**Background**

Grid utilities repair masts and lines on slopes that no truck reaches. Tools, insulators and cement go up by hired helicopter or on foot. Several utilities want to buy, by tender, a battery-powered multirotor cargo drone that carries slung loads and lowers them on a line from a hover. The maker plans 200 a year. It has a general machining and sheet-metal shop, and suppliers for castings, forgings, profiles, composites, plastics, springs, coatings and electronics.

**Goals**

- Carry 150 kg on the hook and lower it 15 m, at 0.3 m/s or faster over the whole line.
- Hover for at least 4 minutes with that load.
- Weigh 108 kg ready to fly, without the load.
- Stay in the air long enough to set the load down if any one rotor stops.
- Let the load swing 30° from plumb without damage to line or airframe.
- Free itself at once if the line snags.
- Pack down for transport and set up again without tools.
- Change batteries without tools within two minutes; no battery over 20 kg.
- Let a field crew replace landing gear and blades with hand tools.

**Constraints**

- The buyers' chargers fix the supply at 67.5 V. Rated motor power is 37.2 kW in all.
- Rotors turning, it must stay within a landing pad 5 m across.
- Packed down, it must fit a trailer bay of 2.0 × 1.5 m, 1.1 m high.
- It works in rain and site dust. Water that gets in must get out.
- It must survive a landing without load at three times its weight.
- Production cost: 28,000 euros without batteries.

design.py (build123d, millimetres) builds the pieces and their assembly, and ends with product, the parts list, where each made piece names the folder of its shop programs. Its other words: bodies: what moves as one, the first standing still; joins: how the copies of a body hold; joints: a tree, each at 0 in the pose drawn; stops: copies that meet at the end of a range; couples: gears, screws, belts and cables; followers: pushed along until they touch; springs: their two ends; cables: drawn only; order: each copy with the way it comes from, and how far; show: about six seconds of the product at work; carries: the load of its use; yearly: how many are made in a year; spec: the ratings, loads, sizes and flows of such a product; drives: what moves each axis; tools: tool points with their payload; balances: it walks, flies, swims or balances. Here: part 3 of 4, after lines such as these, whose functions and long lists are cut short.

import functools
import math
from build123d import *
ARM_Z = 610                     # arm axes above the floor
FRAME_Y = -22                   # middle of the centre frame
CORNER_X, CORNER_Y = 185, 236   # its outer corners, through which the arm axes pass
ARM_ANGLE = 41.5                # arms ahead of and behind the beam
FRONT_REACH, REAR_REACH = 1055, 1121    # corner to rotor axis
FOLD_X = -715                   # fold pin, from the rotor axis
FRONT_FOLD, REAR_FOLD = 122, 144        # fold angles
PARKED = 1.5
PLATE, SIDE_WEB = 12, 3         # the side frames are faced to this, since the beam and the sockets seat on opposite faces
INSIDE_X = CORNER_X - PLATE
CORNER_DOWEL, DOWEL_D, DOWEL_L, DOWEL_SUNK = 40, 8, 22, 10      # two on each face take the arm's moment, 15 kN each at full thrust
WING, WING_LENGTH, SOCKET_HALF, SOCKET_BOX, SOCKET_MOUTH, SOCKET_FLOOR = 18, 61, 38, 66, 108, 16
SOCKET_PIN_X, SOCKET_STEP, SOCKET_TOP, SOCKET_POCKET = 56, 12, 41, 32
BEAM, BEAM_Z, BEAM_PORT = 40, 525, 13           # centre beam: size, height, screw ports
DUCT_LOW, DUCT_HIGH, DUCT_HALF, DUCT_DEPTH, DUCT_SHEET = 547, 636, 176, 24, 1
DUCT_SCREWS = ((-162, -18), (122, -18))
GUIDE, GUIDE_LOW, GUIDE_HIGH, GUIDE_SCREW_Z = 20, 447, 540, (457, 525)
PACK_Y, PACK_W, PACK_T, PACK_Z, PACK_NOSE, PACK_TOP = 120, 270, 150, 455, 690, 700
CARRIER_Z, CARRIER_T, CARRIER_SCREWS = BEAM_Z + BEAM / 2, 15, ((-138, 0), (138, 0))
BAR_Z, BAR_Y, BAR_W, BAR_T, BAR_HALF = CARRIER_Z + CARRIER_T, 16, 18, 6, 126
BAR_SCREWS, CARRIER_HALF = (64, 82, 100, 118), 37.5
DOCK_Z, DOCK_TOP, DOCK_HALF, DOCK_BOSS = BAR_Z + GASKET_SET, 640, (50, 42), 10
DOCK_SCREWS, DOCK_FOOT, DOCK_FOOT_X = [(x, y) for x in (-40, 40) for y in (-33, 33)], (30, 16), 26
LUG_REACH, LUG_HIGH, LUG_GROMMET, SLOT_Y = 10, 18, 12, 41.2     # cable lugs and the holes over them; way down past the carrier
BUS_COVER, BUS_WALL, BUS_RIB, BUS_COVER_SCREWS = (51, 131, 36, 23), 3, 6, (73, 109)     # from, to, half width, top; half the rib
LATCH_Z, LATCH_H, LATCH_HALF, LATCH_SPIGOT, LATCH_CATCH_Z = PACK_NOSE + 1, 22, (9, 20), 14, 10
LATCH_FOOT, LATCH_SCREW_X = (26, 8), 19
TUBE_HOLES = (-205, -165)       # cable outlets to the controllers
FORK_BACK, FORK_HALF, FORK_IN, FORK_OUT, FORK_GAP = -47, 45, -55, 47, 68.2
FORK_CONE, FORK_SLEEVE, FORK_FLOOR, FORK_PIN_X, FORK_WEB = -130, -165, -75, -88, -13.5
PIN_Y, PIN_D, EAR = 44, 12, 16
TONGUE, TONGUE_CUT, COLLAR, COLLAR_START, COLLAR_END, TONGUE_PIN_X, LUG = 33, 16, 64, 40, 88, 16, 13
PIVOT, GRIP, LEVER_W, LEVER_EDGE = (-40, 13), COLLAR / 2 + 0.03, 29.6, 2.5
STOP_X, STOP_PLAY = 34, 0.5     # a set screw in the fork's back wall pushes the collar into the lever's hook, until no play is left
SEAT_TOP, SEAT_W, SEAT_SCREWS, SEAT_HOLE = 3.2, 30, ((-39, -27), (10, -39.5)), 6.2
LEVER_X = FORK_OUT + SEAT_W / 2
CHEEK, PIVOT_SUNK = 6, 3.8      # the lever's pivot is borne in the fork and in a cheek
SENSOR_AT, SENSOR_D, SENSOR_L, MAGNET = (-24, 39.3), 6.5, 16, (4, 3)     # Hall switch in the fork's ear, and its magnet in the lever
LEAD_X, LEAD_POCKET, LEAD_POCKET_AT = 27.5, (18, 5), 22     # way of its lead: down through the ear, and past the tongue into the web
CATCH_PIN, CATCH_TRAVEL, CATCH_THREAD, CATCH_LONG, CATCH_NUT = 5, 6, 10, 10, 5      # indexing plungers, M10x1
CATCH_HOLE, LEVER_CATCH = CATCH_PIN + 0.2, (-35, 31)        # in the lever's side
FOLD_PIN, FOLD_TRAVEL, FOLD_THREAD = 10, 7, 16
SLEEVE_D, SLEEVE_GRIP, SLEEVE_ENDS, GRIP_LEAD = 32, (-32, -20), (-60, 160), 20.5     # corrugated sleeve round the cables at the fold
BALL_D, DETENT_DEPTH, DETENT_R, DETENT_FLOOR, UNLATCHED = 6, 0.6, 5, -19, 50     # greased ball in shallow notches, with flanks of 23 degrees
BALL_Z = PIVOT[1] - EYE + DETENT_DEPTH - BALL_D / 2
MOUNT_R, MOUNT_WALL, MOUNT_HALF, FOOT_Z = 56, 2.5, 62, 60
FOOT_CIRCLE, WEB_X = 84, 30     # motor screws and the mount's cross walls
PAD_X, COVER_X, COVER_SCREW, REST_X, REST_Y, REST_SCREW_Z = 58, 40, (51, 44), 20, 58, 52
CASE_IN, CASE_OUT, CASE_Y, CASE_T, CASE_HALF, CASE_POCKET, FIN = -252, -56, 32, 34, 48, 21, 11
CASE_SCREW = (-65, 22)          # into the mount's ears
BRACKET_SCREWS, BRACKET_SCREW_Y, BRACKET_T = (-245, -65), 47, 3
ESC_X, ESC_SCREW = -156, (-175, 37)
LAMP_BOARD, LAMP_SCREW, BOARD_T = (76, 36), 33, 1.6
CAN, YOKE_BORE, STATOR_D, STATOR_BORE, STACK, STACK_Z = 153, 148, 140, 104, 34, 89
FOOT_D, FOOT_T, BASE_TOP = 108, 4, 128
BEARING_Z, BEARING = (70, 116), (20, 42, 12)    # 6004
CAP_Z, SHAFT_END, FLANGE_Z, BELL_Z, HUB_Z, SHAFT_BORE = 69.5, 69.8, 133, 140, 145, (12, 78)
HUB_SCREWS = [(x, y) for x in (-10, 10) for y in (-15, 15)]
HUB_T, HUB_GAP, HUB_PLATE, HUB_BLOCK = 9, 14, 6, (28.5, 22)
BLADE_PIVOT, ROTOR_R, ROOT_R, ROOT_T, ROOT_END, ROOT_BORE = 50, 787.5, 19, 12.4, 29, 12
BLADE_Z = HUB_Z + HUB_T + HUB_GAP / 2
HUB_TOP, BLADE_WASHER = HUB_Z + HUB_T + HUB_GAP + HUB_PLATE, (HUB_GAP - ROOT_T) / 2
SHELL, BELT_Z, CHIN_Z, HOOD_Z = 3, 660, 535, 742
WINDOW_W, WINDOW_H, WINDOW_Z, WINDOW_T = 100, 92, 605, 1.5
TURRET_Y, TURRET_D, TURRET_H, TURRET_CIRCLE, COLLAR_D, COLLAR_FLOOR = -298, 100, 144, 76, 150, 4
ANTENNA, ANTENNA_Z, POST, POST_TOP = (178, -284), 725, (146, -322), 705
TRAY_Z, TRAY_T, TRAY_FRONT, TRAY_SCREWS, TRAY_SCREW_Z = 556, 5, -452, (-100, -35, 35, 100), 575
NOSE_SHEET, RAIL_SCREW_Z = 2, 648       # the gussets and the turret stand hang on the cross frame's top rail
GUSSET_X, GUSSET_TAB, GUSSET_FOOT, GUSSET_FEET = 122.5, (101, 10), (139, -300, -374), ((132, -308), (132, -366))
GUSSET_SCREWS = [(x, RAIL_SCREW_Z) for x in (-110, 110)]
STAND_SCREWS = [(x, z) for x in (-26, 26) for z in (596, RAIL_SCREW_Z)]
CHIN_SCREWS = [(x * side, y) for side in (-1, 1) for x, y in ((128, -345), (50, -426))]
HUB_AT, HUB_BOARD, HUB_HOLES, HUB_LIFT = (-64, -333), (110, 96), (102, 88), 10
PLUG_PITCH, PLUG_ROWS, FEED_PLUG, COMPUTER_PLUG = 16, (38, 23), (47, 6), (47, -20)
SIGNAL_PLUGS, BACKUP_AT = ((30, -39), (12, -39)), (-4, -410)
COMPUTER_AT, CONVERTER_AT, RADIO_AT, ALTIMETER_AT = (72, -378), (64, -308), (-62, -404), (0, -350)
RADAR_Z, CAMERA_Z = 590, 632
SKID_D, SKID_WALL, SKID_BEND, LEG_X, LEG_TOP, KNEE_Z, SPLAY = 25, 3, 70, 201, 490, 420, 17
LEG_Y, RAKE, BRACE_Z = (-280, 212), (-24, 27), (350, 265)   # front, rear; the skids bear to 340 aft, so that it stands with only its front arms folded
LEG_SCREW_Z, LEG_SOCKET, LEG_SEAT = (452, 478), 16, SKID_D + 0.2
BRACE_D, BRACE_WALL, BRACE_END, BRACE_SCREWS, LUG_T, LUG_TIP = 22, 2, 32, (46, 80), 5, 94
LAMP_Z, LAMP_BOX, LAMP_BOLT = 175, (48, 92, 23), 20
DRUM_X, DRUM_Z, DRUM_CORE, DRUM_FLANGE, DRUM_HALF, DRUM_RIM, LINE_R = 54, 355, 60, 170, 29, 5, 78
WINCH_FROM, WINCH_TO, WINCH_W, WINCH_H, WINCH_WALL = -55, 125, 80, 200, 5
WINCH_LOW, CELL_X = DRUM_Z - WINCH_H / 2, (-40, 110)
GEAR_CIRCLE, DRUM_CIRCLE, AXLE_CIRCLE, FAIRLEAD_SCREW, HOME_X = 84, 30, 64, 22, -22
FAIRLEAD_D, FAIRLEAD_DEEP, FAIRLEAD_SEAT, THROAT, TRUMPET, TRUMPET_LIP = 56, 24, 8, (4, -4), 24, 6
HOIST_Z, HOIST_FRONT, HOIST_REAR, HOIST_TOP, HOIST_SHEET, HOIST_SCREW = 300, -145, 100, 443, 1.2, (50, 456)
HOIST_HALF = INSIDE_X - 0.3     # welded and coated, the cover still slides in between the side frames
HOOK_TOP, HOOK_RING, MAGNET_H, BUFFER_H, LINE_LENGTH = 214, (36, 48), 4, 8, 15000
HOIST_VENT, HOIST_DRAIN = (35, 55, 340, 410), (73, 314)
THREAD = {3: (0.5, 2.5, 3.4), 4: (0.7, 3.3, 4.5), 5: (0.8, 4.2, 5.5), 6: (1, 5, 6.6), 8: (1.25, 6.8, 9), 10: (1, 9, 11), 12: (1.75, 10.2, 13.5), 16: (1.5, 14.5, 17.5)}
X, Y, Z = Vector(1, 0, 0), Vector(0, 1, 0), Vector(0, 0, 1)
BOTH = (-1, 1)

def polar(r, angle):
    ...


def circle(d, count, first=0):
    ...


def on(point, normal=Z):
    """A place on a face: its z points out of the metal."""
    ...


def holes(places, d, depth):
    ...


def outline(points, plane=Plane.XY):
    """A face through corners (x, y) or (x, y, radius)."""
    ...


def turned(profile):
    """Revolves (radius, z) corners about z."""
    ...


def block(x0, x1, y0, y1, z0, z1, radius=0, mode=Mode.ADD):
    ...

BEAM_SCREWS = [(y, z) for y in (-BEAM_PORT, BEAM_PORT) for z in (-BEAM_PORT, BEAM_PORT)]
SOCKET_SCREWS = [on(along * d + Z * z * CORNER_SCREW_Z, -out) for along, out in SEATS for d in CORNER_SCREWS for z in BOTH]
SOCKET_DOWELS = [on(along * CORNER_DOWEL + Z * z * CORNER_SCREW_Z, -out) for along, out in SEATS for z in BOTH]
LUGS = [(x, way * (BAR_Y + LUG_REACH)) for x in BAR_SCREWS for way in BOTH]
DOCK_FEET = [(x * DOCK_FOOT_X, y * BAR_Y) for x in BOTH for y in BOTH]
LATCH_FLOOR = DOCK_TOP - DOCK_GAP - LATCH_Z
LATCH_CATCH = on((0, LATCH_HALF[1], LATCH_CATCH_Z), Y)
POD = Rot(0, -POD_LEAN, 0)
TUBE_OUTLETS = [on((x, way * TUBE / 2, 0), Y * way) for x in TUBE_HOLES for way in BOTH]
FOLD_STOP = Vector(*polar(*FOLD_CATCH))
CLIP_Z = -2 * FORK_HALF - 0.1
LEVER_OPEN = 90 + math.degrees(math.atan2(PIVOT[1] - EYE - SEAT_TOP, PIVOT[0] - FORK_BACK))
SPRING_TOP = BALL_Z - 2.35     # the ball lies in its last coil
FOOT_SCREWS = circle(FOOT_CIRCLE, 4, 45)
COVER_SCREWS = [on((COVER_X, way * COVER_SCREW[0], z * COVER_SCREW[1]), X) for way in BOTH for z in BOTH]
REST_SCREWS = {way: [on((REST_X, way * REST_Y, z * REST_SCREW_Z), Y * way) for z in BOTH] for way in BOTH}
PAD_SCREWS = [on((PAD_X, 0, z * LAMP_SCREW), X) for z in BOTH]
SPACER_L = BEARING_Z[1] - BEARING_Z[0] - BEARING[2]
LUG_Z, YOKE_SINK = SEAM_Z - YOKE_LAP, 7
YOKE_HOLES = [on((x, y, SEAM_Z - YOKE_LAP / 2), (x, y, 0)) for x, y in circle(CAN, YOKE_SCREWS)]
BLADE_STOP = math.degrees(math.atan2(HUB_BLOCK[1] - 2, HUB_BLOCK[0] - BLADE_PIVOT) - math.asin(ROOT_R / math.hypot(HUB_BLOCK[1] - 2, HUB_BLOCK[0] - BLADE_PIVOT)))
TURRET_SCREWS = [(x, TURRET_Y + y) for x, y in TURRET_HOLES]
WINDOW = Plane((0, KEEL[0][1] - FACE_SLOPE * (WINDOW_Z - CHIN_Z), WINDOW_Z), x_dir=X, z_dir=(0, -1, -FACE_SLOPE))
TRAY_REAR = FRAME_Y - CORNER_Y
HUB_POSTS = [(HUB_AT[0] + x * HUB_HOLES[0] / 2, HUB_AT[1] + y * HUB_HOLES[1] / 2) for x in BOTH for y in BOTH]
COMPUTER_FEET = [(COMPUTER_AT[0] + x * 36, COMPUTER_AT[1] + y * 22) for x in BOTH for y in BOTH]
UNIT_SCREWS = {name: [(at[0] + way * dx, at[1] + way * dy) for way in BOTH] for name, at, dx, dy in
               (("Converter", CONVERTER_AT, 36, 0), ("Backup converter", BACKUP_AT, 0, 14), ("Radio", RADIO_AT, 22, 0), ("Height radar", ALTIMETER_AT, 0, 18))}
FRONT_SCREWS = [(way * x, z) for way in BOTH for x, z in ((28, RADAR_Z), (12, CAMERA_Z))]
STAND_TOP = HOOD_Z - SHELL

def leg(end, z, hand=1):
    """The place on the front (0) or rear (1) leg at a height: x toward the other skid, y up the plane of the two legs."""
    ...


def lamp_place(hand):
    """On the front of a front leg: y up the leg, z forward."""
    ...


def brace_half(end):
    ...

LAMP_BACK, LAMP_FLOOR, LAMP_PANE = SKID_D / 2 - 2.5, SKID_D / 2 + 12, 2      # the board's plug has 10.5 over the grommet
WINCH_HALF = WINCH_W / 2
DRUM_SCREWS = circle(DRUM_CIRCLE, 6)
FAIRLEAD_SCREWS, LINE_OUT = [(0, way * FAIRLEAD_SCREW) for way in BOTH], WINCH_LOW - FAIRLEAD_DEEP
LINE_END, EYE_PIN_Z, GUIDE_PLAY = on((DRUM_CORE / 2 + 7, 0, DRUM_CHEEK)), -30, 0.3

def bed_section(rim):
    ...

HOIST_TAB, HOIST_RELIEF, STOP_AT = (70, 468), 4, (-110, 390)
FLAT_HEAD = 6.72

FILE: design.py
CELL_H = BEAM_Z - BEAM / 2 - DRUM_Z - WINCH_H / 2


def make_line():
    with BuildPart() as line:
        revolve(bed_section(LINE_R), Axis.Z)
    return line.part


def make_load_cell():
    with BuildPart() as cell:
        block(-19, 19, -10, 10, 0, CELL_H, 2)
        for way, z in ((1, 15), (-1, CELL_H - 19)):
            block(way * -10, way * 20, -11, 11, z, z + 4, mode=Mode.SUBTRACT)
        holes([on((0, 0, CELL_H)), on((0, 0, 0), -Z)], 8, 13)
    return cell.part


def make_line_cutter():
    """Its window clears the line by 3 mm at every lean; the hot wire swings across it."""
    with BuildPart() as cutter:
        block(-13, 13, -28, 28, 0, 14, 4)
        holes([on((0, 0, 14))], 21, 14)
        holes([on((*p, 0), -Z) for p in FAIRLEAD_SCREWS], 4, 10)
    return cutter.part


def make_cargo_hook():
    """Swivel hook that lets go when its load is set down; its shank points up from z = 0."""
    with BuildPart() as hook:
        turned([(0, -24), (15, -24), (15, 0), (6, 0), (6, 17), (0, 17)])
        with BuildSketch(Plane.YZ) as side:
            add(outline([(-12, -24), (12, -24), (26, -60, 16), (26, -100, 24), (-26, -100, 24), (-26, -60, 16)]))
            add(outline([(-5, -44, 4), (5, -44, 4), (15, -66, 8), (15, -86, 14), (-15, -86, 14), (-15, -66, 8)]), mode=Mode.SUBTRACT)
        extrude(side.sketch, 7, both=True)
    return hook.part


def make_stop_button():
    with BuildPart() as button:
        turned([(0, -30), (8, -30), (8, 0), (20, 0), (20, 20), (18, 20), (18, 4), (7, 4), (7, 10), (15, 10), (15, 16, 4), (0, 18)])
    return button.part


# ================================================================ where each copy stands
COPIES = {}     # piece: [(place, body, sub-assembly)]


def put(piece, places, body="frame", unit=None):
    COPIES.setdefault(piece, []).extend((place, body, unit) for place in (places if isinstance(places, list) else [places]))


FLIP = Rot(180, 0, 0)
# Each arm: heading, reach, the side to which it folds, its forward side, and the hand of its upper rotor
ARMS = {"front left": (-ARM_ANGLE, FRONT_REACH, 1, -1, -1), "rear left": (ARM_ANGLE, REAR_REACH, -1, -1, 1),
        "rear right": (180 - ARM_ANGLE, REAR_REACH, 1, 1, -1), "front right": (180 + ARM_ANGLE, FRONT_REACH, -1, 1, 1)}
ROOT, AXIS, HINGE, LATCH, MOTOR, PIVOTS = {}, {}, {}, {}, {}, {}
CATCHES = {"battery catch": Pos(0, 0, LATCH_Z) * LATCH_CATCH}

for way, side in zip(BOTH, ("right", "left")):
    put("Side frame", Location(Plane((way * (CORNER_X - PLATE / 2), FRAME_Y, ARM_Z), x_dir=Y, z_dir=X)), unit=side)
    put("Beam screw", [on((way * CORNER_X, y, BEAM_Z + z), X * way) for y, z in BEAM_SCREWS], unit=side)
    duct = Location(Plane((way * INSIDE_X, FRAME_Y, ARM_Z + DUCT_SCREWS[0][1]), x_dir=Y, z_dir=X * -way))
    put("Cable duct", duct)
    put("Duct screw", [duct * Pos(x, 0, DUCT_SHEET) for x, _ in DUCT_SCREWS])
    put("Battery guide", [Location(Plane((way * INSIDE_X, y - way * GUIDE / 2, PACK_Z), x_dir=X * -way, z_dir=Y * way)) for y in (-PACK_Y, PACK_Y)])
    put("Guide screw", [on((way * CORNER_X, y, z), X * way) for y in (-PACK_Y, PACK_Y) for z in GUIDE_SCREW_Z])
    put("Hoist nut", [on((way * (HOIST_HALF - HOIST_SHEET), y * HOIST_SCREW[0], HOIST_SCREW[1]), X * -way) for y in BOTH])
    put("Hoist screw", [on((way * CORNER_X, y * HOIST_SCREW[0], HOIST_SCREW[1]), X * way) for y in BOTH])
    put(f"{side.title()} skid", Location())
    put("Leg socket", [Pos(way * LEG_X, y, LEG_TOP) * Rot(0, 0, 90 - 90 * way) for y in LEG_Y], unit=side)
    put("Leg sleeve", [on((way * CORNER_X, y, z), X * way) for y in LEG_Y for z in LEG_SCREW_Z], unit=side)
    put("Leg screw", [on((way * (LEG_X + LEG_SOCKET), y, z), X * way) for y in LEG_Y for z in LEG_SCREW_Z], unit=side)
    for end in (0, 1):
        lug = Location(leg(end, BRACE_Z[end], way))
        put("Brace lug", lug, unit=side)
        outward = Location() if (way > 0) == (end > 0) else FLIP
        put("Brace sleeve", [lug * outward * Pos(x, 0, -BRACE_D / 2) for x in BRACE_SCREWS])
        put("Brace screw", [lug * outward * Pos(x, 0, BRACE_D / 2) for x in BRACE_SCREWS])
        put("Brace nut", [lug * outward * FLIP * Pos(x, 0, BRACE_D / 2) for x in BRACE_SCREWS])
    lamp = lamp_place(way)
    put("Grommet", lamp * Pos(0, 0, SKID_D / 2), unit=side)
    put("Lamp housing", lamp, unit=side)
    put("Lamp sleeve", [lamp * FLIP * Pos(0, y * LAMP_BOLT, -SKID_D / 2) for y in BOTH], unit=side)
    put("Lamp screw", [lamp * FLIP * Pos(0, y * LAMP_BOLT, SKID_D / 2) for y in BOTH], unit=side)
    put("Lamp board", lamp * Pos(0, 0, LAMP_FLOOR) * Rot(0, 0, 90), unit=side)
    put("Board screw", [lamp * Pos(0, y * LAMP_SCREW, LAMP_FLOOR + BOARD_T) for y in BOTH], unit=side)
    put("Lamp pane", lamp * Pos(0, 0, LAMP_BACK + LAMP_BOX[2] - LAMP_PANE), unit=side)
    put("Cross frame", Location(Plane((0, FRAME_Y + way * (CORNER_Y - PLATE / 2), ARM_Z), x_dir=X, z_dir=-Y)))
    put("Bus bar", Pos(0, way * BAR_Y, BAR_Z - BAR_T))
    put("Terminal screw", [Pos(k * x, way * BAR_Y, BAR_Z + 2) for k in BOTH for x in BAR_SCREWS])
    put("Terminal lug", [Pos(k * x, way * BAR_Y, BAR_Z) * Rot(0, 0, 90 - 90 * way) for k in BOTH for x in BAR_SCREWS])
    box = Pos(0, 0, BAR_Z) * Rot(0, 0, 90 - 90 * way)
    put("Bus cover", box, unit=side)
    put("Bus grommet", [box * Pos(*p, BUS_COVER[3]) for p in LUGS], unit=side)
    put("Bus cover screw", [box * Pos(x, 0, BUS_COVER[3]) for x in BUS_COVER_SCREWS])
    put("Battery", Pos(0, way * PACK_Y, PACK_Z) * Rot(0, 0, 90 - 90 * way), "front pack" if way < 0 else "rear pack")
    put("Antenna", Pos(way * ANTENNA[0], ANTENNA[1], ANTENNA_Z))
    put("Antenna nut", on((way * ANTENNA[0], ANTENNA[1], ANTENNA_Z - SHELL), -Z))
    put(f"{side.title()} gusset", Location())
    put("Gusset nut", [Pos(way * x, y, TRAY_Z + NOSE_SHEET) for x, y in GUSSET_FEET], unit=side)
    put("Gusset screw", [on((way * x, y, TRAY_Z - TRAY_T), -Z) for x, y in GUSSET_FEET])
    put("Hood post", Pos(way * POST[0], POST[1], TRAY_Z))
    put("Post screw", on((way * POST[0], POST[1], TRAY_Z - TRAY_T), -Z))
    put("Hood screw", Pos(way * POST[0], POST[1], POST_TOP + SHELL))

for end, piece in enumerate(("Front brace", "Rear brace")):
    put(piece, Location(leg(end, BRACE_Z[end])) * Pos(brace_half(end) + BRACE_END, 0, 0))
put("Centre beam", Pos(0, 0, BEAM_Z))
put("Bus carrier", Pos(0, 0, CARRIER_Z))
put("Bus gasket", Pos(0, 0, BAR_Z))
put("Carrier screw", [Pos(*p, BAR_Z) for p in CARRIER_SCREWS])
put("Battery dock", Pos(0, 0, DOCK_Z))
put("Foot screw", [on((*p, BAR_Z - BAR_T), -Z) for p in DOCK_FEET])
put("Dock screw", [on((*p, CARRIER_Z), -Z) for p in DOCK_SCREWS])
put("Latch post", Pos(0, 0, LATCH_Z))
put("Latch post screw", [Pos(way * LATCH_SCREW_X, 0, LATCH_Z + LATCH_FLOOR + LATCH_FOOT[1]) for way in BOTH])
put("Battery latch", Pos(0, 0, LATCH_Z), "battery latch")
put("Latch washer", Pos(0, 0, LATCH_Z + LATCH_H + 0.2))
put("Latch screw", Pos(0, 0, LATCH_Z + LATCH_H + 2.2))
put("Catch", CATCHES["battery catch"], "battery latch", "battery catch")
put("Catch pin", CATCHES["battery catch"], "battery catch", "battery catch")

put("Avionics tray", Location())
for holder, points, sheet in (("tray", [(x, TRAY_SCREW_Z) for x in TRAY_SCREWS], TRAY_T), ("right", GUSSET_SCREWS[:1], NOSE_SHEET), ("left", GUSSET_SCREWS[1:], NOSE_SHEET),
                              ("stand", STAND_SCREWS, NOSE_SHEET)):
    put("Tray nut", [on((x, TRAY_REAR - sheet, z), -Y) for x, z in points], unit=holder)
    put("Tray screw", [on((x, TRAY_REAR + PLATE, z), Y) for x, z in points], unit="stand" if holder == "stand" else "tray")
put("Turret stand", Location())
put("Chin standoff", [on((*p, TRAY_Z), -Z) for p in CHIN_SCREWS])
put("Chin screw", [on((*p, CHIN_Z), -Z) for p in CHIN_SCREWS])
put("Board standoff", [Pos(*p, TRAY_Z - TRAY_T) for p in HUB_POSTS])
put("Hub board", Pos(*HUB_AT, TRAY_Z - TRAY_T + HUB_LIFT))
put("Board screw", [Pos(*p, TRAY_Z - TRAY_T + HUB_LIFT + BOARD_T) for p in HUB_POSTS], unit="hub")
put("Flight computer", Pos(*COMPUTER_AT, TRAY_Z + 10))
put("Isolator", [Pos(*p, TRAY_Z) for p in COMPUTER_FEET])
put("Converter", Pos(*CONVERTER_AT, TRAY_Z))
put("Backup converter", Pos(*BACKUP_AT, TRAY_Z))
put("Radio", Pos(*RADIO_AT, TRAY_Z))
put("Height radar", Pos(*ALTIMETER_AT, TRAY_Z - TRAY_T) * FLIP)
put("Obstacle radar", Pos(0, TRAY_FRONT, RADAR_Z) * Rot(90, 0, 0))
put("Camera", Pos(0, TRAY_FRONT, CAMERA_Z) * Rot(90, 0, 0))
put("Unit screw", [on((x, TRAY_FRONT + TRAY_T, z), Y) for x, z in FRONT_SCREWS], unit="front")
put("Unit screw", [Pos(*p, TRAY_Z) for p in UNIT_SCREWS["Height radar"]], unit="below")
put("Unit screw", [on((*p, TRAY_Z - TRAY_T), -Z) for p in COMPUTER_FEET + UNIT_SCREWS["Converter"] + UNIT_SCREWS["Backup converter"] + UNIT_SCREWS["Radio"]], unit="above")
put("Chin", Location())
put("Nose window", Location(WINDOW.offset(-WINDOW_T)))
put("Hood", Location())
put("Turret collar", Pos(0, TURRET_Y, HOOD_Z))
put("Lidar", Pos(0, TURRET_Y, HOOD_Z + COLLAR_FLOOR))
put("Turret screw", [on((*p, STAND_TOP - NOSE_SHEET), -Z) for p in TURRET_SCREWS])

WINCH = Pos(DRUM_X, 0, DRUM_Z) * Rot(-90, 0, 0)
put("Winch frame", Pos(0, 0, DRUM_Z))
put("Load cell", [Pos(x, 0, DRUM_Z + WINCH_H / 2) for x in CELL_X])
put("Cell screw", [on((x, 0, DRUM_Z + WINCH_H / 2 - WINCH_WALL), -Z) for x in CELL_X], unit="winch")
put("Cell screw", [Pos(x, 0, BEAM_Z - 15) for x in CELL_X], unit="beam")
put("Gear motor", WINCH)
put("Gear output", WINCH, "drum")
put("Gear screw", [WINCH * Pos(*p, WINCH_WALL - WINCH_HALF) for p in circle(GEAR_CIRCLE, 4, 45)])
put("Drum", WINCH, "drum")
put("Drum screw", [WINCH * Pos(*p, 8 - DRUM_HALF) for p in DRUM_SCREWS], "drum")
put("Line", WINCH, "drum")
put("Drum bearing outer", WINCH * Pos(0, 0, DRUM_HALF - 12), "drum")
put("Drum bearing inner", WINCH * Pos(0, 0, DRUM_HALF - 12))
put("Drum axle", WINCH)
put("Axle screw", [WINCH * Pos(*p, WINCH_HALF + 5) for p in circle(AXLE_CIRCLE, 4)])
put("Fairlead", Pos(0, 0, WINCH_LOW))
put("Line cutter", Pos(0, 0, WINCH_LOW + WINCH_WALL))
put("Fairlead screw", [on((*p, WINCH_LOW - FAIRLEAD_SEAT), -Z) for p in FAIRLEAD_SCREWS])
put("Hoist cover", Location())
put("Hoist corner", [Pos(way * (HOIST_HALF - HOIST_SHEET), y, HOIST_Z + HOIST_RELIEF) * Rot(0, 0, angle) for way, y, angle in
                     ((-1, HOIST_FRONT + HOIST_SHEET, 0), (1, HOIST_FRONT + HOIST_SHEET, 90), (1, HOIST_REAR - HOIST_SHEET, 180), (-1, HOIST_REAR - HOIST_SHEET, 270))])
put("Grommet", on((HOIST_DRAIN[0], HOIST_FRONT, HOIST_DRAIN[1]), -Y), unit="hoist")
put("Hook sensor", on((HOME_X, 0, LINE_OUT), -Z))
put("Stop button", on((STOP_AT[0], HOIST_REAR, STOP_AT[1]), Y))
put("Stop nut", on((STOP_AT[0], HOIST_REAR - HOIST_SHEET, STOP_AT[1]), -Y))
put("Hook weight", Pos(0, 0, HOOK_TOP), "hook")
put("Hook magnet", Pos(0, 0, HOOK_TOP), "hook")
put("Hook buffer", Pos(0, 0, HOOK_TOP + MAGNET_H), "hook")
put("Eye pin", on((-22.5, 0, HOOK_TOP + EYE_PIN_Z), X), "hook")
put("Cargo hook", Pos(0, 0, HOOK_TOP - 60), "hook")

for name, (heading, reach, fold, forward, hand) in ARMS.items():
    end, arm = name.split()[0].title(), f"{name} arm"
    dx, dy = (math.copysign(1, v) for v in polar(1, heading))
    root = ROOT[name] = Pos(dx * CORNER_X, FRAME_Y + dy * CORNER_Y, ARM_Z) * Rot(0, 0, heading)
    axis = AXIS[name] = root * Pos(reach, 0, 0)
    hinge = HINGE[name] = axis * Pos(FOLD_X, 0, 0) * (Location() if fold > 0 else FLIP)
    latch = LATCH[name] = axis * Location(Plane((FOLD_X + LEVER_X, 0, 0), x_dir=Y * fold, z_dir=X * fold))
    socket, pin, pod = root * (Location() if dx * dy > 0 else FLIP), axis * Pos(FOLD_X, fold * PIN_Y, 0), axis * POD
    put("Arm socket", socket, unit=name)
    put("Socket screw", [socket * p * Pos(0, 0, PLATE) for p in SOCKET_SCREWS[:4]], unit=f"{name} side")
    put("Socket screw", [socket * p * Pos(0, 0, PLATE) for p in SOCKET_SCREWS[4:]], unit=f"{name} cross")
    put("Socket dowel", [socket * p * Pos(0, 0, -DOWEL_SUNK) for p in SOCKET_DOWELS], unit=name)
    put(f"{end} stub", root * Pos(SOCKET_FLOOR, 0, 0), unit=name)
    for place, z, body, seat in ((root * Pos(SOCKET_PIN_X, 0, 0), 23.5, "frame", "socket"), (axis * Pos(FOLD_X + FORK_PIN_X, 0, 0), 23.5, "frame", "fork"),
                                 (axis * Pos(FOLD_X + TONGUE_PIN_X, 0, 0), TONGUE - 10, arm, "tongue")):
        put("Cross pin", [place * turn * Pos(0, 0, z) for turn in (Location(), FLIP)], body, f"{name} {seat}")
    put("Hinge fork", hinge, unit=name)
    put("Arm sensor", axis * on((FOLD_X + FORK_OUT, fold * SENSOR_AT[0], SENSOR_AT[1]), X), unit=name)
    put("Sleeve grip", axis * Location(Plane((FOLD_X + SLEEVE_GRIP[0], 0, 0), x_dir=(0, -fold, 1), z_dir=X)), unit=name)
    lock = CATCHES[f"{name} catch"] = axis * on((FOLD_X + FORK_OUT + SEAT_W + CHEEK + CATCH_NUT, fold * LEVER_CATCH[0], LEVER_CATCH[1]), X)
    hold = CATCHES[f"{name} fold catch"] = axis * on((FOLD_X + FOLD_STOP.X, fold * (PIN_Y + FOLD_STOP.Y), -FORK_HALF), -Z)
    put("Catch nut", lock * Pos(0, 0, -CATCH_NUT), unit=name)
    for piece, catch, place, pulled in (("Catch", f"{name} catch", lock, 0), ("Fold catch", f"{name} fold catch", hold, FOLD_TRAVEL)):     # in flight the fold's catch is parked
        put(piece, place, unit=catch)
        put(f"{piece} pin", place * Pos(0, 0, pulled), catch, catch)
    put("Hinge pin", pin * Pos(0, 0, FORK_HALF), unit=name)
    put("Hinge clip", pin * Pos(0, 0, FORK_HALF + CLIP_Z - 1.12), unit=name)
    put("Latch seat", latch, unit=name)
    put("Stop screw", hinge * on((STOP_X, -TONGUE - 12, 0), -Y), unit=name)
    put("Latch cheek", latch * Pos(0, 0, fold * (SEAT_W + CHEEK) / 2), unit=name)
    put("Seat screw", [axis * on((FOLD_X + FORK_OUT + SEAT_W + CHEEK, fold * y, z), X) for y, z in SEAT_SCREWS], unit=name)
    put("Detent spring", latch * on((PIVOT[0], DETENT_FLOOR, 0), Y), unit=name)
    put("Detent ball", latch * on((PIVOT[0], BALL_Z, 0), Y), f"{name} ball", name)
    put("Lever", latch, f"{name} lever", name)
    put("Lever magnet", axis * on((FOLD_X + LEVER_X - LEVER_W / 2, fold * SENSOR_AT[0], SENSOR_AT[1]), X), f"{name} lever", name)
    put("Lever screw", axis * on((FOLD_X + FORK_OUT - PIVOT_SUNK, fold * PIVOT[0], PIVOT[1]), X), unit=name)
    put(f"{end} tongue", hinge, arm, name)
    put("Hinge bush", [pin * on((0, 0, way * TONGUE), Z * way) for way in BOTH], arm, name)
    put("Arm tube", axis, arm, name)
    put("Tube grommet", [axis * p for p in TUBE_OUTLETS], arm, name)
    put("Motor mount", pod, arm, name)
    put("Lock screw", [pod * on((WEB_X, 0, way * 42), Z * way) for way in BOTH], arm, name)
    put("Lamp board", pod * Location(Plane((PAD_X, 0, 0), x_dir=Z, z_dir=X)), arm, name)
    put("Board screw", [pod * p * Pos(0, 0, BOARD_T) for p in PAD_SCREWS], arm, name)
    put("Pod cover", pod, arm, name)
    put("Pod lens", pod, arm, name)
    put("Cover screw", [pod * p * Pos(0, 0, 3) for p in COVER_SCREWS], arm, name)
    put("Blade rest", pod * Location(Plane((REST_X, forward * REST_Y, 0), x_dir=Z * forward, z_dir=-X)), arm, name)
    put("Rest screw", [pod * p * Pos(0, 0, 4) for p in REST_SCREWS[forward]], arm, name)
    for level, turn, spin in (("upper", Location(), hand), ("lower", FLIP, -hand)):
        drive, rotor = f"{name} {level}", f"{name} {level} rotor"
        case, motor = axis * turn * Pos(0, CASE_Y, 0) * Rot(-90, 0, 0), pod * turn
        put("Controller case", case, arm, drive)
        put("Speed controller", case, arm, drive)
        put("Controller screw", [case * on((ESC_SCREW[0], way * ESC_SCREW[1], CASE_POCKET - 2), -Z) for way in BOTH], arm, drive)
        put("Case screw", [case * Pos(CASE_SCREW[0], way * CASE_SCREW[1], 8) for way in BOTH], arm, drive)
        put("Controller bracket", axis * turn * Pos(0, 0, CASE_HALF), arm, drive)
        put("Bracket screw", [axis * turn * Pos(x, way * BRACKET_SCREW_Y, CASE_HALF + BRACKET_T) for x in BRACKET_SCREWS for way in BOTH], arm, drive)
        put("Motor base", motor, arm, drive)
        put("Stator", motor, arm, drive)
        put("Motor screw", [motor * Pos(*p, FOOT_Z + FOOT_T) for p in FOOT_SCREWS], arm, drive)
        put("Motor bearing outer", [motor * Pos(0, 0, z) for z in BEARING_Z], arm, drive)
        bell = MOTOR[drive] = motor * Rot(0, 0, 90 + dx * dy * PARKED * (1 if level == "upper" else -1))
        put("Motor bearing inner", [bell * Pos(0, 0, z) for z in BEARING_Z], rotor, drive)
        for piece in ("Motor shaft", "Shaft cap", "Rotor yoke", "Magnet ring", "Bell cap"):
            put(piece, bell, rotor, drive)
        put("Yoke screw", [bell * p * Pos(0, 0, (FLAT_HEAD - YOKE_SINK) / 2) for p in YOKE_HOLES], rotor, drive)
        put("Bearing spacer", bell * Pos(0, 0, BEARING_Z[1] - SPACER_L), rotor, drive)
        put("Bearing shim", bell * Pos(0, 0, CAP_Z), rotor, drive)
        put("Shaft screw", bell * on((0, 0, CAP_Z - 4), -Z), rotor, drive)
        put("Hub", bell * Pos(0, 0, HUB_Z), rotor, drive)
        put("Hub plate", bell * Pos(0, 0, HUB_Z + HUB_T + HUB_GAP), rotor, drive)
        put("Hub screw", [bell * Pos(*p, HUB_TOP) for p in HUB_SCREWS], rotor, drive)
        for k in (1, 2):
            pivot = PIVOTS[f"{drive} blade {k}"] = bell * Rot(0, 0, 180 * k) * Pos(BLADE_PIVOT, 0, BLADE_Z)
            put("Blade CCW" if spin > 0 else "Blade CW", pivot * turn, f"{drive} blade {k}", drive)
            put("Blade bush", pivot * Pos(0, 0, HUB_Z - BLADE_Z), rotor, drive)
            for piece in ("Blade spring", "Blade ring"):    # the wave washer sets the drag of the blade
                put(piece, pivot * Pos(0, 0, -HUB_GAP / 2), rotor, drive)
            put("Blade washer", pivot * Pos(0, 0, ROOT_T / 2), rotor, drive)
            put("Pivot washer", pivot * Pos(0, 0, HUB_TOP - BLADE_Z), rotor, drive)
            put("Blade screw", pivot * Pos(0, 0, HUB_TOP - BLADE_Z + 1.6), rotor, drive)


# ================================================================ the product
def copies(piece, shape):
    return [place * shape for place, _, _ in COPIES[piece]]


def named(piece, group=None):
    """The names of a piece's copies, or of those in one sub-assembly."""
    return [f"{piece}-{k}" for k, (_, _, own) in enumerate(COPIES[piece], 1) if group in (None, own)]


def one(piece, group=None):
    return named(piece, group)[0]


def made(piece, material, finish):
    return {piece: {"folder": piece.lower().replace(" ", "_"), "material": material, "finish": finish}}


def unit(name, finish, grams, **more):
    return {"bought": name, "finish": finish, "grams": grams, **more}


def thread(d, start, way, length, male=False, pitch=None):
    return {"male": male, "d": d, "pitch": pitch or THREAD[d][0], "from": list(start), "to": list(Vector(start) + way * length)}


def feet(x, y):
    return [thread(3, (way * x, way * y, 0), Z, 7) for way in BOTH]


def spot(place, *point):
    return [round(v, 4) for v in (place * Pos(*point)).position]


def toward(place, way=Z):
    return [round(v, 6) + 0 for v in (place * Pos(Vector(way).normalized())).position - place.position]


def step(names, way, travel):
    return {"put": names if isinstance(names, list) else [names], "from": list(way), "travel": travel}


def fit(piece, group=None, travel=50, way=Z):
    """Steps that bring copies in along an axis of their own, together where that axis is the same."""
    ways = {}
    for name, (place, _, _) in zip(named(piece), COPIES[piece]):
        if name in named(piece, group):
            ways.setdefault(tuple(toward(place, way)), []).append(name)
    return [step(names, way, travel) for way, names in ways.items()]


def aside(name, steps, way, travel):
    """A sub-assembly, built on the bench and then brought in."""
    return [{"group": name, "steps": steps}, step(f"@{name}", way, travel)]


def first(piece, group=None):
    return [{"put": [one(piece, group)]}]


AL_7075, AL_6061, AL_5052, ACETAL = "aluminium 7075-T6", "aluminium 6061-T6", "aluminium 5052-H32", "acetal (POM)"
BLACK, GREY, SILVER, ORANGE = "#161618 anodised", "#8e9092 anodised", "#c4c6c8 anodised", "#e8802a anodised"
BLACK_PAINT, GREY_PAINT = "#161618 paint", "#8e9092 paint"
BLADE_NAME = "folding propeller blade 62 x 24, {}, carbon-epoxy laminate wrapped round a 12 mm steel eye, 2500 rpm, in balanced pairs"
CATCH = "indexing plunger M10x1, hardened pin 5 x 6, with spring and rest position"
FOLD_PLUNGER = "short indexing plunger M16x1.5, hardened pin 10 x 7, with spring and rest position"
HALL = "Hall switch 6.5 x 16, 12 V, IP67"
GREY_PLASTIC, CARBON, DARK_STEEL = "#8e9092 plastic", "#343537 plastic", "blackened steel"
MOTOR_KIT = "frameless outrunner motor 140 x 34, 46 rpm/V, 67.5 V 4650 W, with thermistor"
GEAR_MOTOR = "planetary gear motor 50:1, 67.5 V 1500 W, with encoder, spring brake, and driver with load cell and limit inputs"
PAY_OUT = math.radians(LINE_R)      # line for each degree of the full drum
HERE = Location()

bodies = {"frame": []}
for piece, places in COPIES.items():
    for name, (_, body, _) in zip(named(piece), places):
        bodies.setdefault(body, []).append(name)

joins = [[one("Nose window"), one("Chin"), "glue"], [one("Line"), one("Drum"), "linked"],
         [one("Drum bearing outer"), one("Drum"), "press"], [one("Hook sensor"), one("Fairlead"), "glue"],
         *[[one(piece), one("Hook magnet"), "glue"] for piece in ("Hook weight", "Hook buffer")], *[[name, one("Hoist cover"), "weld"] for name in named("Hoist corner")],
         [one("Eye pin"), one("Hook weight"), "press"],
         # Nuts and standoffs are self-clinching, and grommets hold by their lips
         *[[name, one("Avionics tray"), "press"] for name in named("Chin standoff") + named("Board standoff") + named("Tray nut", "tray")],
         *[[name, one("Turret stand"), "press"] for name in named("Tray nut", "stand")],
         *[[name, one("Hoist cover"), "press"] for name in named("Hoist nut") + named("Grommet", "hoist")]]
for side in ("left", "right"):
    joins += [[name, one(f"{side.title()} skid"), "weld"] for name in named("Brace lug", side)]     # TIG fillets, before the skid is aged
    joins += [[name, one(f"{side.title()} skid"), "glue"] for name in named("Leg socket", side)]
    joins += [[one("Lamp pane", side), one("Lamp housing", side), "glue"], [one("Grommet", side), one(f"{side.title()} skid"), "press"]]
    joins += [[name, one(f"{side.title()} gusset"), "press"] for name in named("Tray nut", side) + named("Gusset nut", side)]
    joins += [[name, one("Bus cover", side), "press"] for name in named("Bus grommet", side)]

joints = [{"name": "winch", "type": "hinge", "on": "frame", "moves": "drum", "at": [DRUM_X, 0, DRUM_Z], "axis": [0, -1, 0], "range": [0, LINE_LENGTH / PAY_OUT]},
          {"name": "line", "type": "cord", "on": "frame", "moves": "hook", "at": [0, 0, LINE_OUT], "axis": [0, 0, -1], "range": [0, LINE_LENGTH]},
          {"name": "battery latch", "type": "hinge", "on": "frame", "moves": "battery latch", "at": [0, 0, LATCH_Z], "axis": [0, 0, 1],
           "after": {"battery catch": CATCH_TRAVEL}, "holds_by": [one("Catch pin", "battery catch"), one("Latch post")]},
          # A pack is lifted out by hand and drops back on its ledges; in flight the latch lies over its nose
          *[{"name": pack, "type": "slide", "on": "frame", "moves": pack, "at": [0, way * PACK_Y, PACK_Z], "axis": [0, 0, 1], "range": [0, 320], "comes_out": True, "holds_by": "hand", "after": {"battery catch": CATCH_TRAVEL, "battery latch": 90}}
            for way, pack in zip(BOTH, ("front pack", "rear pack"))]]
drives = [{"joint": "winch", "by": [one("Gear motor"), one("Gear output")], "rated": 125, "peak": 250, "speed": 610, "brake": True}]     # 150 kg on the full drum take 116 N m, at 0.8 m/s
stops = [{"joint": pack, "at": 0, "between": [f"Battery-{k}", f"Battery guide-{k}"]} for k, pack in ((1, "front pack"), (2, "rear pack"))]
followers, springs, STOWED, FOLDS, SPUN = [], [], {}, {}, 1440


def catch_pair(name):
    piece = "Fold catch" if "fold" in name else "Catch"
    return [one(piece, name), one(f"{piece} pin", name)]


def add_catch(name, body, travel, **more):
    pair = catch_pair(name)
    joints.append({"name": name, "type": "slide", "on": body, "moves": name, "at": spot(CATCHES[name], 0, 0, 0), "axis": toward(CATCHES[name]), "range": travel, "holds_by": pair, **more})
    stops.extend({"joint": name, "at": at, "between": pair} for at in travel)


def stowed(name):
    """An arm that is ready to fold: its latch open, and its blades laid along it, turned aside from those of its neighbour."""
    swing = 14 * ARMS[name][4] * (1 if "left" in name else -1)
    return {f"{name} catch": CATCH_TRAVEL, f"{name} latch": UNLATCHED, f"{name} upper rotor": SPUN + swing, f"{name} lower rotor": SPUN - swing,
            **{f"{name} {level} blade {k}": 90 * (1 if k == 2 else -1) for level in ("upper", "lower") for k in (1, 2)}}


add_catch("battery catch", "battery latch", [0, CATCH_TRAVEL])
for name, (heading, reach, fold, forward, hand) in ARMS.items():
    end, arm, axis, latch = name.split()[0].title(), f"{name} arm", AXIS[name], LATCH[name]
    fork, tongue_copy, stub_copy, tube_copy, lever = (one(piece, name) for piece in ("Hinge fork", f"{end} tongue", f"{end} stub", "Arm tube", "Lever"))
    joins += [[stub_copy, one("Arm socket", name), "glue"], [stub_copy, fork, "glue"], [one("Arm sensor", name), fork, "glue"],
              [one("Sleeve grip", name), fork, "press"], [one("Lever magnet", name), lever, "glue"], *[[dowel, one("Arm socket", name), "press"] for dowel in named("Socket dowel", name)],
              *[[pin, held, "press"] for seat, held in (("socket", one("Arm socket", name)), ("fork", fork), ("tongue", tongue_copy)) for pin in named("Cross pin", f"{name} {seat}")],
              [one("Hinge clip", name), one("Hinge pin", name), "snap"], [tube_copy, tongue_copy, "glue"], [tube_copy, one("Motor mount", name), "glue"],
              *[[bush, tongue_copy, "press"] for bush in named("Hinge bush", name)],
              *[[grommet, tube_copy, "press"] for grommet in named("Tube grommet", name)], [one("Pod lens", name), one("Pod cover", name), "glue"]]
    angle = FOLDS[f"{name} fold"] = FRONT_FOLD if end == "Front" else REAR_FOLD
    # A front arm folds over the rear arm of its side, and so after it; the weight stays over the skids in any order, with or without packs
    rear = name.replace("front", "rear")
    opened = {**stowed(rear), f"{rear} fold": REAR_FOLD, **stowed(name)} if end == "Front" else stowed(name)
    STOWED.update(stowed(name))
    joints += [{"name": f"{name} fold", "type": "hinge", "on": "frame", "moves": arm, "at": spot(HINGE[name], 0, PIN_Y, 0), "axis": [0, 0, fold], "range": [0, angle],
                "after": opened, "holds_by": [lever, tongue_copy]},     # spread, the lever holds it; folded, the catch under the fork
               {"name": f"{name} latch", "type": "hinge", "on": "frame", "moves": f"{name} lever", "at": spot(latch, *PIVOT, 0), "axis": toward(latch), "range": [0, LEVER_OPEN],
                "after": {f"{name} catch": CATCH_TRAVEL}, "holds_by": [one("Catch pin", f"{name} catch"), lever]},
               {"name": f"{name} detent", "type": "slide", "on": "frame", "moves": f"{name} ball", "at": spot(latch, PIVOT[0], BALL_Z, 0), "axis": [0, 0, 1], "range": [-1, 0]}]
    add_catch(f"{name} catch", "frame", [0, CATCH_TRAVEL])
    add_catch(f"{name} fold catch", "frame", [-FOLD_TRAVEL, 0], after={**opened, f"{name} fold": angle})
    stops += [{"joint": f"{name} fold", "at": at, "between": [tongue_copy, other]} for at, other in ((0, one("Stop screw", name)), (angle, fork))]
    stops += [{"joint": f"{name} latch", "at": 0, "between": [lever, tongue_copy]}, {"joint": f"{name} latch", "at": LEVER_OPEN, "between": [lever, one("Latch seat", name)]}]
    followers += [{"joint": f"{name} detent", "between": [one("Detent ball", name), lever], "toward": 1}]
    springs += [{"copy": one("Detent spring", name), "from": ["frame", spot(latch, PIVOT[0], DETENT_FLOOR, 0)], "to": [f"{name} ball", spot(latch, PIVOT[0], SPRING_TOP, 0)]}]
    for level in ("upper", "lower"):
        drive = f"{name} {level}"
        joins += [[one("Stator", drive), one("Motor base", drive), "glue"], [one("Magnet ring", drive), one("Rotor yoke", drive), "glue"],
                  *[[bush, one("Hub", drive), "press"] for bush in named("Blade bush", drive)],
                  *[[ring, one("Motor base", drive), "glue"] for ring in named("Motor bearing outer", drive)],
                  *[[ring, one("Motor shaft", drive), "press"] for ring in named("Motor bearing inner", drive)]]
        joints += [{"name": f"{drive} rotor", "type": "hinge", "on": arm, "moves": f"{drive} rotor", "at": spot(MOTOR[drive], 0, 0, BEARING_Z[1]), "axis": toward(MOTOR[drive], Z * hand)}]
        # Rated 4650 W at 2000 rpm, which hovers 230 kg for good. With 150 kg on the hook a hover takes 26 N m at 1800 rpm, 4.9 kW: short-time duty,
        # for the five minutes that the packs last, watched by the thermistor. For seconds it runs up to 2400 rpm and 76 kgf
        drives += [{"joint": f"{drive} rotor", "by": [one("Stator", drive), one("Magnet ring", drive)], "rated": 22, "peak": 48, "speed": 14400, "brake": False}]
        for k in (1, 2):
            joint = f"{drive} blade {k}"
            blade_copy = bodies[joint][0]
            joints += [{"name": joint, "type": "hinge", "on": f"{drive} rotor", "moves": joint, "at": spot(PIVOTS[joint], 0, 0, 0), "axis": toward(PIVOTS[joint]), "range": [-BLADE_STOP, BLADE_STOP],
                        "holds_by": [named("Blade spring", drive)[k - 1], blade_copy]}]
            stops += [{"joint": joint, "at": way * BLADE_STOP, "between": [blade_copy, one("Hub", drive)]} for way in BOTH]


# ---------------------------------------------------------------- order of assembly
def catch_step(name):
    return step(catch_pair(name), toward(CATCHES[name]), 25)


def root_steps(name):
    """Socket, stub and fork, bonded and pinned."""
    out = toward(ROOT[name], X)
    return [*first("Arm socket", name), step(one(f"{name.split()[0].title()} stub", name), out, 110), step(one("Hinge fork", name), out, 110),
            *fit("Cross pin", f"{name} socket", 30), *fit("Cross pin", f"{name} fork", 30), *fit("Sleeve grip", name, 90), *fit("Arm sensor", name, 30), *fit("Stop screw", name, 20)]


def skid_steps(side):
    return [*first(f"{side.title()} skid"), *fit("Brace lug", side, 30, X), *fit("Grommet", side, 20), *fit("Lamp housing", side), *fit("Lamp sleeve", side), *fit("Lamp screw", side),
            *fit("Lamp board", side), *fit("Board screw", side), *fit("Lamp pane", side)]


def gusset_steps(side):
    return aside(f"{side} gusset", [*first(f"{side.title()} gusset"), *fit("Tray nut", side, 10), *fit("Gusset nut", side, 10)], Z, 60)

def motor_steps(drive):
    up = toward(MOTOR[drive])
    down, rings = [-v for v in up], list(zip(named("Motor bearing outer", drive), named("Motor bearing inner", drive)))
    shaft = [*first("Motor shaft", drive), step(list(rings[1]), down, 70), step(one("Bearing spacer", drive), down, 60)]     # each bearing is pressed by its inner ring
    return [*first("Motor base", drive), *fit("Stator", drive), *aside(f"{drive} shaft", shaft, up, 70), step(list(rings[0]), down, 30),
            step(one("Bearing shim", drive), down, 20), step(one("Shaft cap", drive), down, 20), *fit("Shaft screw", drive)]


def arm_steps(name):
    end, drives = name.split()[0].title(), [f"{name} upper", f"{name} lower"]
    steps = [*first(f"{end} tongue", name), *fit("Hinge bush", name, 30), *fit("Arm tube", name, 100, X), *fit("Cross pin", f"{name} tongue", 30),
             step(one("Motor mount", name), toward(AXIS[name], X), 130), *fit("Lock screw", name), *fit("Tube grommet", name, 20),
             *fit("Lamp board", name), *fit("Board screw", name),
             *aside(f"{name} cover", [*first("Pod cover", name), *fit("Pod lens", name, 60, -X)], toward(AXIS[name] * POD, X), 60), *fit("Cover screw", name),
             *fit("Blade rest", name, 30, Y), *fit("Rest screw", name)]
    for drive in drives:
        side = fit("Controller case", drive)[0]["from"]
        steps += [*aside(f"{drive} controller", [*first("Controller case", drive), *fit("Speed controller", drive, 30, -Z), *fit("Controller screw", drive)], side, 40), *fit("Case screw", drive)]
    for drive in drives:
        steps += [*fit("Controller bracket", drive, 60), *fit("Bracket screw", drive), *aside(f"{drive} motor", motor_steps(drive), toward(MOTOR[drive]), 40), *fit("Motor screw", drive, 90)]
    return steps


def rotor_steps(drive):
    up = toward(MOTOR[drive])
    bell = [*first("Rotor yoke", drive), *fit("Magnet ring", drive), *fit("Bell cap", drive, 20), *fit("Yoke screw", drive, 15)]
    hub = [*first("Hub", drive), *fit("Blade bush", drive, 40, -Z)]
    return [*aside(f"{drive} bell", bell, up, 100), *aside(f"{drive} hub", hub, up, 40), *fit("Blade ring", drive, 30), *fit("Blade spring", drive, 30),
            step([bodies[f"{drive} blade {k}"][0] for k in (1, 2)], up, 70), *fit("Blade washer", drive, 20), *fit("Hub plate", drive, 20),
            *fit("Hub screw", drive), *fit("Pivot washer", drive, 20), *fit("Blade screw", drive)]


order = [*first("Centre beam"),
         *aside("winch", [*first("Winch frame"), *fit("Load cell"), *fit("Cell screw", "winch", 220), step(one("Line cutter"), -X, 80), *fit("Fairlead", None, 20, -Z), *fit("Fairlead screw"), *fit("Hook sensor"),
                          step([one("Gear motor"), one("Gear output")], -Y, 40), *fit("Gear screw", None, 100),
                          {"group": "drum", "steps": [*first("Drum"), {"put": [one("Line")], "in_place": "wound"}]}, {"put": ["@drum"], "path": [[0, 4, 0], [170, 0, 0]]},
                          *fit("Drum screw", None, 90), step([one("Drum bearing outer"), one("Drum bearing inner")], Y, 40), step(one("Drum axle"), Y, 40),
                          *fit("Axle screw")], -Z, 30),
         *fit("Cell screw", "beam"),
         step(one("Side frame", "left"), X, 30), step(one("Side frame", "right"), -X, 30), *fit("Beam screw")]
for name in ARMS:
    order += [*aside(f"{name} root", root_steps(name), toward(ROOT[name], X), 70), *fit("Socket screw", f"{name} side")]
order += [step(named("Cross frame"), Z, 100), *[s for name in ARMS for s in fit("Socket screw", f"{name} cross") + fit("Socket dowel", name, 30)],
          *fit("Cable duct"), *fit("Duct screw"), *fit("Battery guide", None, 30, X), *fit("Guide screw"),
          *aside("bus", [*first("Battery dock"), *fit("Bus gasket", None, 20, -Z), *fit("Bus bar", None, 20, -Z), *fit("Foot screw"), *fit("Bus carrier", None, 30, -Z), *fit("Dock screw")], Z, 130),
          *fit("Carrier screw")]
for side in ("left", "right"):
    order += aside(f"{side} skid", skid_steps(side) + fit("Leg socket", side, 60) + fit("Leg sleeve", side), X * (1 if side == "left" else -1), 60) + fit("Leg screw", side)
order += [*fit("Front brace", None, 80, -Y), *fit("Rear brace", None, 80, -Y), *fit("Brace sleeve"), *fit("Brace screw"), *fit("Brace nut"),
          *aside("avionics", [*first("Avionics tray"), *fit("Chin standoff", None, 30, -Z), *fit("Board standoff", None, 30, -Z), *fit("Tray nut", "tray"), *fit("Height radar"), *fit("Unit screw", "below"),
                              *fit("Obstacle radar"), *fit("Camera"), *fit("Unit screw", "front"), *fit("Converter"), *fit("Backup converter"), *fit("Radio"), *fit("Hub board"), *fit("Board screw", "hub"),
                              *gusset_steps("left"), *gusset_steps("right"), *fit("Gusset screw"),
                              *fit("Hood post"), *fit("Post screw"), *aside("computer", [*first("Flight computer"), *fit("Isolator", None, 20, -Z)], Z, 40), *fit("Unit screw", "above")], -Y, 60),
          *fit("Tray screw", "tray"), *aside("chin", [*first("Chin"), *fit("Nose window")], -Z, 30), *fit("Chin screw"),
          *aside("hood", [*first("Hood"), *fit("Turret collar"), *fit("Lidar"), *aside("stand", [*first("Turret stand"), *fit("Tray nut", "stand", 10)], -Z, 90),
                          *fit("Turret screw"), *fit("Antenna"), *fit("Antenna nut")], Z, 160), *fit("Tray screw", "stand"), *fit("Hood screw")]
for name, (_, _, fold, _, _) in ARMS.items():
    out = toward(AXIS[name], X)
    order += [*aside(f"{name} outer arm", arm_steps(name), out, 70), *fit("Hinge pin", name, 110), *fit("Hinge clip", name, 30, -X),
              step(one("Latch seat", name), -Z, 60), step(one("Latch cheek", name), toward(LATCH[name], (-1, -1, 0)), 80), *fit("Seat screw", name), *fit("Detent spring", name), *fit("Detent ball", name),
              *aside(f"{name} lever", [*first("Lever", name), *fit("Lever magnet", name, 10, -Z)], toward(LATCH[name], (PIVOT[1], -PIVOT[0], 0)), 70), *fit("Lever screw", name),
              *aside(f"{name} lock", [{"put": catch_pair(f"{name} catch")}, *fit("Catch nut", name, 25, -Z)], out, 25), catch_step(f"{name} fold catch")]
order += [*fit("Terminal lug"), *fit("Terminal screw"),     # each lead is threaded through its grommet before its lug is crimped
          *[s for side in ("left", "right") for s in aside(f"{side} bus cover", [*first("Bus cover", side), *fit("Bus grommet", side, 20)], Z, 90)], *fit("Bus cover screw"),
          *aside("hoist cover", [*first("Hoist cover"), *fit("Hoist corner", None, 150), *fit("Hoist nut"), *fit("Grommet", "hoist", 20), *fit("Stop button"), *fit("Stop nut")], -Z, 220), *fit("Hoist screw"),
          *aside("hook", [*first("Hook weight"), *fit("Eye pin"), *fit("Hook magnet"), *fit("Hook buffer"), *fit("Cargo hook", None, 30, -Z)], -Z, 30), *[s for drive in MOTOR for s in rotor_steps(drive)],
          step("Battery-1", Z, 320), step("Battery-2", Z, 320),
          *aside("battery latch", [*first("Latch post"), *fit("Battery latch"), *fit("Latch washer"), *fit("Latch screw"), catch_step("battery catch")], Z, 120), *fit("Latch post screw", None, 110)]

# ---------------------------------------------------------------- cables
# 67.5 V rail: two packs, each behind its own solid-state switch, through the dock to the bars (plus at -y): 550 A at rated power, 650 A in a hover with 150 kg.
#   Bars and terminals lie in a sealed box, and a short trips the packs' switches.
#   Each of the eight speed controllers: a 16 mm2 silicone pair from lugs of its own through duct, socket, stub, fold and tube to a plug, 69 A rated, 81 A with 150 kg and 185 A for seconds.
#   Each stator: three 16 mm2 phase leads (125 A in a hover with 150 kg, 230 A for seconds) and a thermistor lead from its controller's plug; sensorless, braked electrically.
#   Each pod lamp: the upper controller's 12 V lamp output, 0.2 A.
#   Winch gear motor, with its driver, brake and encoder: a 6 mm2 pair from the dock's 40 A fuse. It reads the load cells and stops at the hook sensor.
#   Line cutter: a 1.5 mm2 pair from a 5 A fuse of its own in the dock, and a trigger lead straight from the flight computer; it shares nothing with the winch.
#   Converter and backup converter: each a 1.5 mm2 pair from a 5 A fuse of its own in the dock.
# 12 V rail A: converter to the signal hub, 3.3 A. The flight computer (and through it lidar, radars, camera and radio), each leg lamp,
#   the four lever sensors and the hub's logic have fuses of their own.
# 12 V rail B: backup converter straight to the flight computer's second inlet, 2.8 A; nothing else hangs on it.
# Throttle: a PWM line from the flight computer to each controller. CAN A (250 kbit/s, a star ended in the hub) is its backup and brings the motors' data.
#   CAN B runs from the winch through the hub to the dock, and is ended in those two. No signal lead to an arm, the winch or the dock carries 12 V.
# Stop: each of the button's two break contacts has a lead of its own, by its own way, to an enable plug at one end of the dock. On the ground the packs switch off
#   when both loops are open, and one open loop bars arming. From take-off to landing the flight computer has the packs ignore both loops, and the hand controller stops the rotors.
def run(place, *points, body="frame"):
    """Points (x, y, z, direction) along a cable, in the coordinates of a place."""
    return [[body, spot(place, *p[:3]), toward(place, p[3])] for p in points]


def cable(d, colour, *runs):
    cables.append({"d": d, "finish": f"{colour} rubber", "through": sum(runs, [])})


def plug(row, k):
    """Where a plug of the signal hub stands on its board."""
    return (k - 2.5) * PLUG_PITCH, PLUG_ROWS[row]


def from_hub(row, k, dx, z):
    """From a plug through the cross frame's window, and along the bay ahead of the packs."""
    x, y = (a + b for a, b in zip(HUB_AT, plug(row, k)))
    lane, window = BAY_Y + 6 * (k % 2) - 12 * row, {4: -44, 5: -6}.get(k, x)     # the inner two pass to each side of the turret stand's web
    return run(HERE, (x, y, PLUG_Z, Z), (window, TRAY_REAR - 6, z, Y), (window, TRAY_REAR + PLATE, z, Y), (window + dx * 24, lane, z, X * dx))


def along_duct(dx, z, end, x=0):
    return run(HERE, (dx * (LANE_X + x), -185, z, Y), (dx * (LANE_X + x), end, z, Y))


def through_fold(name, y, z):
    """Along the stub, across the fold in its sleeve, and along the tube in loose turns. These can pay out 140 mm; the sleeve takes 110 as it bends to R44, and pushes them back."""
    angles = [math.degrees(math.atan2(z, y)) + 90 * k for k in range(1, 13)]
    radii = [0.7 * LAY_R, *[LAY_R] * 10, 0.7 * LAY_R]
    lay = [(FOLD_X + SLEEVE_ENDS[1] + 15 + k * LAY_PITCH / 4, *polar(r, a), Vector(LAY_PITCH, *polar(math.tau * r, a + 90))) for k, (r, a) in enumerate(zip(radii, angles), 1)]
    return (run(ROOT[name], (40, y, z, X)) + run(AXIS[name], (FOLD_X + FORK_WEB, y, z, X))
            + run(AXIS[name], (FOLD_X + 5, y, z, X), (FOLD_X + SLEEVE_ENDS[1], y, z, X), *lay, (TUBE_HOLES[0] - 28, 1.5 * y, z, X), body=f"{name} arm"))


LANE_X, BAY_Y, PLUG_Z, ESC_Y = INSIDE_X - 12, -218, TRAY_Z + 18, CASE_Y + CASE_POCKET - 17
LAY_R, LAY_PITCH, BUNDLE, OUTLET_Z = 19, 90, 4.8, 594
cables = []
for name, (heading, reach, fold, forward, hand) in ARMS.items():
    dx, dy = (math.copysign(1, v) for v in polar(1, heading))
    arm, root, axis, outward = f"{name} arm", ROOT[name], AXIS[name], -dx * dy
    for side, turn in ((1, HERE), (-1, FLIP)):
        for pole, colour in ((1, "red"), (-1, "black")):
            x, z = dx * (LANE_X + outward * side * 5.5), pole * 5.5
            lug = dx * BAR_SCREWS[2 * (dy > 0) + (side > 0)], -pole * (BAR_Y + LUG_REACH)
            cable(9, colour, run(HERE, (*lug, BAR_Z + LUG_HIGH, Z), (*lug, BAR_Z + BUS_COVER[3] + 1.5, Z), (dx * (LANE_X - 12), lug[1] * 0.8 + dy * 10, ARM_Z + z + side * 10, X * dx + Y * dy), (x, dy * 75, ARM_Z + z, Y * dy), (x, FRAME_Y + dy * 194, ARM_Z + z, Y * dy)),
                  run(root, (-14, side * 6 + outward, z, X)), through_fold(name, side * BUNDLE, pole * BUNDLE), run(axis, (TUBE_HOLES[0] + 2, side * ESC_Y, z, Y * side), body=arm))
        for k, (d, colour) in enumerate(((8, "yellow"), (8, "blue"), (8, "orange"), (2.5, "white"))):
            y = 12 - 8.2 * k
            cable(d, colour, run(axis * turn, (-127 - 8.5 * k, ESC_Y, 28, Z * 0.3 - Y), (-100, y, 38, X), body=arm), run(axis * POD * turn, (-62, y, 72, Z), (-62, y, STACK_Z - 5, Z), body=arm))
    for row, (d, z) in enumerate(((5, 16), (3, -16))):
        lead = from_hub(row, int(2.5 + dx * (2 - dy * 0.5)), dx, ARM_Z + z + (row + (dy > 0)) * (-6 if row == 0 else 6)) + (along_duct(dx, ARM_Z + z, 165) if dy > 0 else []) + run(root, (-18, 2 * outward, z, X))
        if row == 0:
            cable(d, "grey", lead, through_fold(name, 0, 10.2), run(axis, (-195, 7, 14, X), (TUBE_HOLES[1], ESC_Y, 5, Y), body=arm))
        else:
            y, z = polar(GRIP_LEAD, 90 + 45 * fold)
            corner = -fold * 27.5, 28
            cable(d, "grey", lead, run(root, (40, -fold * 17, -6, X)),
                  run(axis * Pos(FOLD_X, 0, 0), (-80, y, z, X), (SLEEVE_GRIP[1], y, z, X), (FORK_WEB - 2.5, 1.4 * y, 1.4 * z, (0.2, y / 10, z / 10)), (-6, *corner, X), (18, *corner, X),
                      (LEAD_X, fold * SENSOR_AT[0], 35, Z), (FORK_OUT - SENSOR_L, fold * SENSOR_AT[0], SENSOR_AT[1], X)))
    cable(SLEEVE_D, "black", run(axis, (FOLD_X + SLEEVE_ENDS[0], 0, 0, X), (FOLD_X + FORK_WEB, 0, 0, X)), run(axis, (FOLD_X + 5, 0, 0, X), (FOLD_X + SLEEVE_ENDS[1], 0, 0, X), body=arm))
    cable(5, "grey", run(axis, (TUBE_HOLES[1], ESC_Y, -5, -Y), (TUBE_HOLES[1], -ESC_Y, -5, -Y), body=arm))
    cable(3, "white", run(axis, (TUBE_HOLES[1] + 7, ESC_Y, 0, -Y), (-125, 0, 0, X), body=arm), run(axis * POD, (30, 0, 0, X), (PAD_X, 0, 0, X), body=arm))
for dx in BOTH:
    down = toward(lamp_place(dx), -Y)
    cable(3, "black", from_hub(1, int(2.5 + dx * 0.5), dx, 590), run(HERE, (dx * 125, -228, 570, X * dx - Z), (dx * 180, -255, 525, X * dx - Y - Z * 0.6), (dx * LEG_X, LEG_Y[0] + 6.5, LEG_TOP, -Z),
          (dx * LEG_X, LEG_Y[0] + 6.5, KNEE_Z + 25, -Z), (*leg(0, KNEE_Z - 35, dx).origin, down)), run(lamp_place(dx), (5.5, 40, -2, -Y), (5.5, 18, -3, -Y), (0, 0, 10, Z), (0, 0, LAMP_FLOOR, Z)))
    cable(3, "black", run(HERE, (dx * ANTENNA[0], ANTENNA[1], ANTENNA_Z - 12, -Z), (dx * 140, -295, 680, X * -dx - Z * 0.4), (COMPUTER_AT[0] + dx * 31.5, -360, TRAY_Z + 44, -Z)))
    cable(3, "black", run(HERE, (dx * (ANTENNA[0] - 3), ANTENNA[1] - 2, ANTENNA_Z - 12, -Z), (dx * 125, -300, 685, X * -dx - Z * 0.3), (RADIO_AT[0] + dx * 14, RADIO_AT[1], 630, -Z),
                          (RADIO_AT[0] + dx * 14, RADIO_AT[1], TRAY_Z + 18, -Z)))
    cable(3, "black", run(HERE, (CELL_X[dx > 0], -10, 480, -Y), (CELL_X[dx > 0], -42.5, 462, -Z), (CELL_X[dx > 0], -42.5, 445, -Z), (DRUM_X + dx * 30, -70, DRUM_Z + 40, X * -dx - Z)))
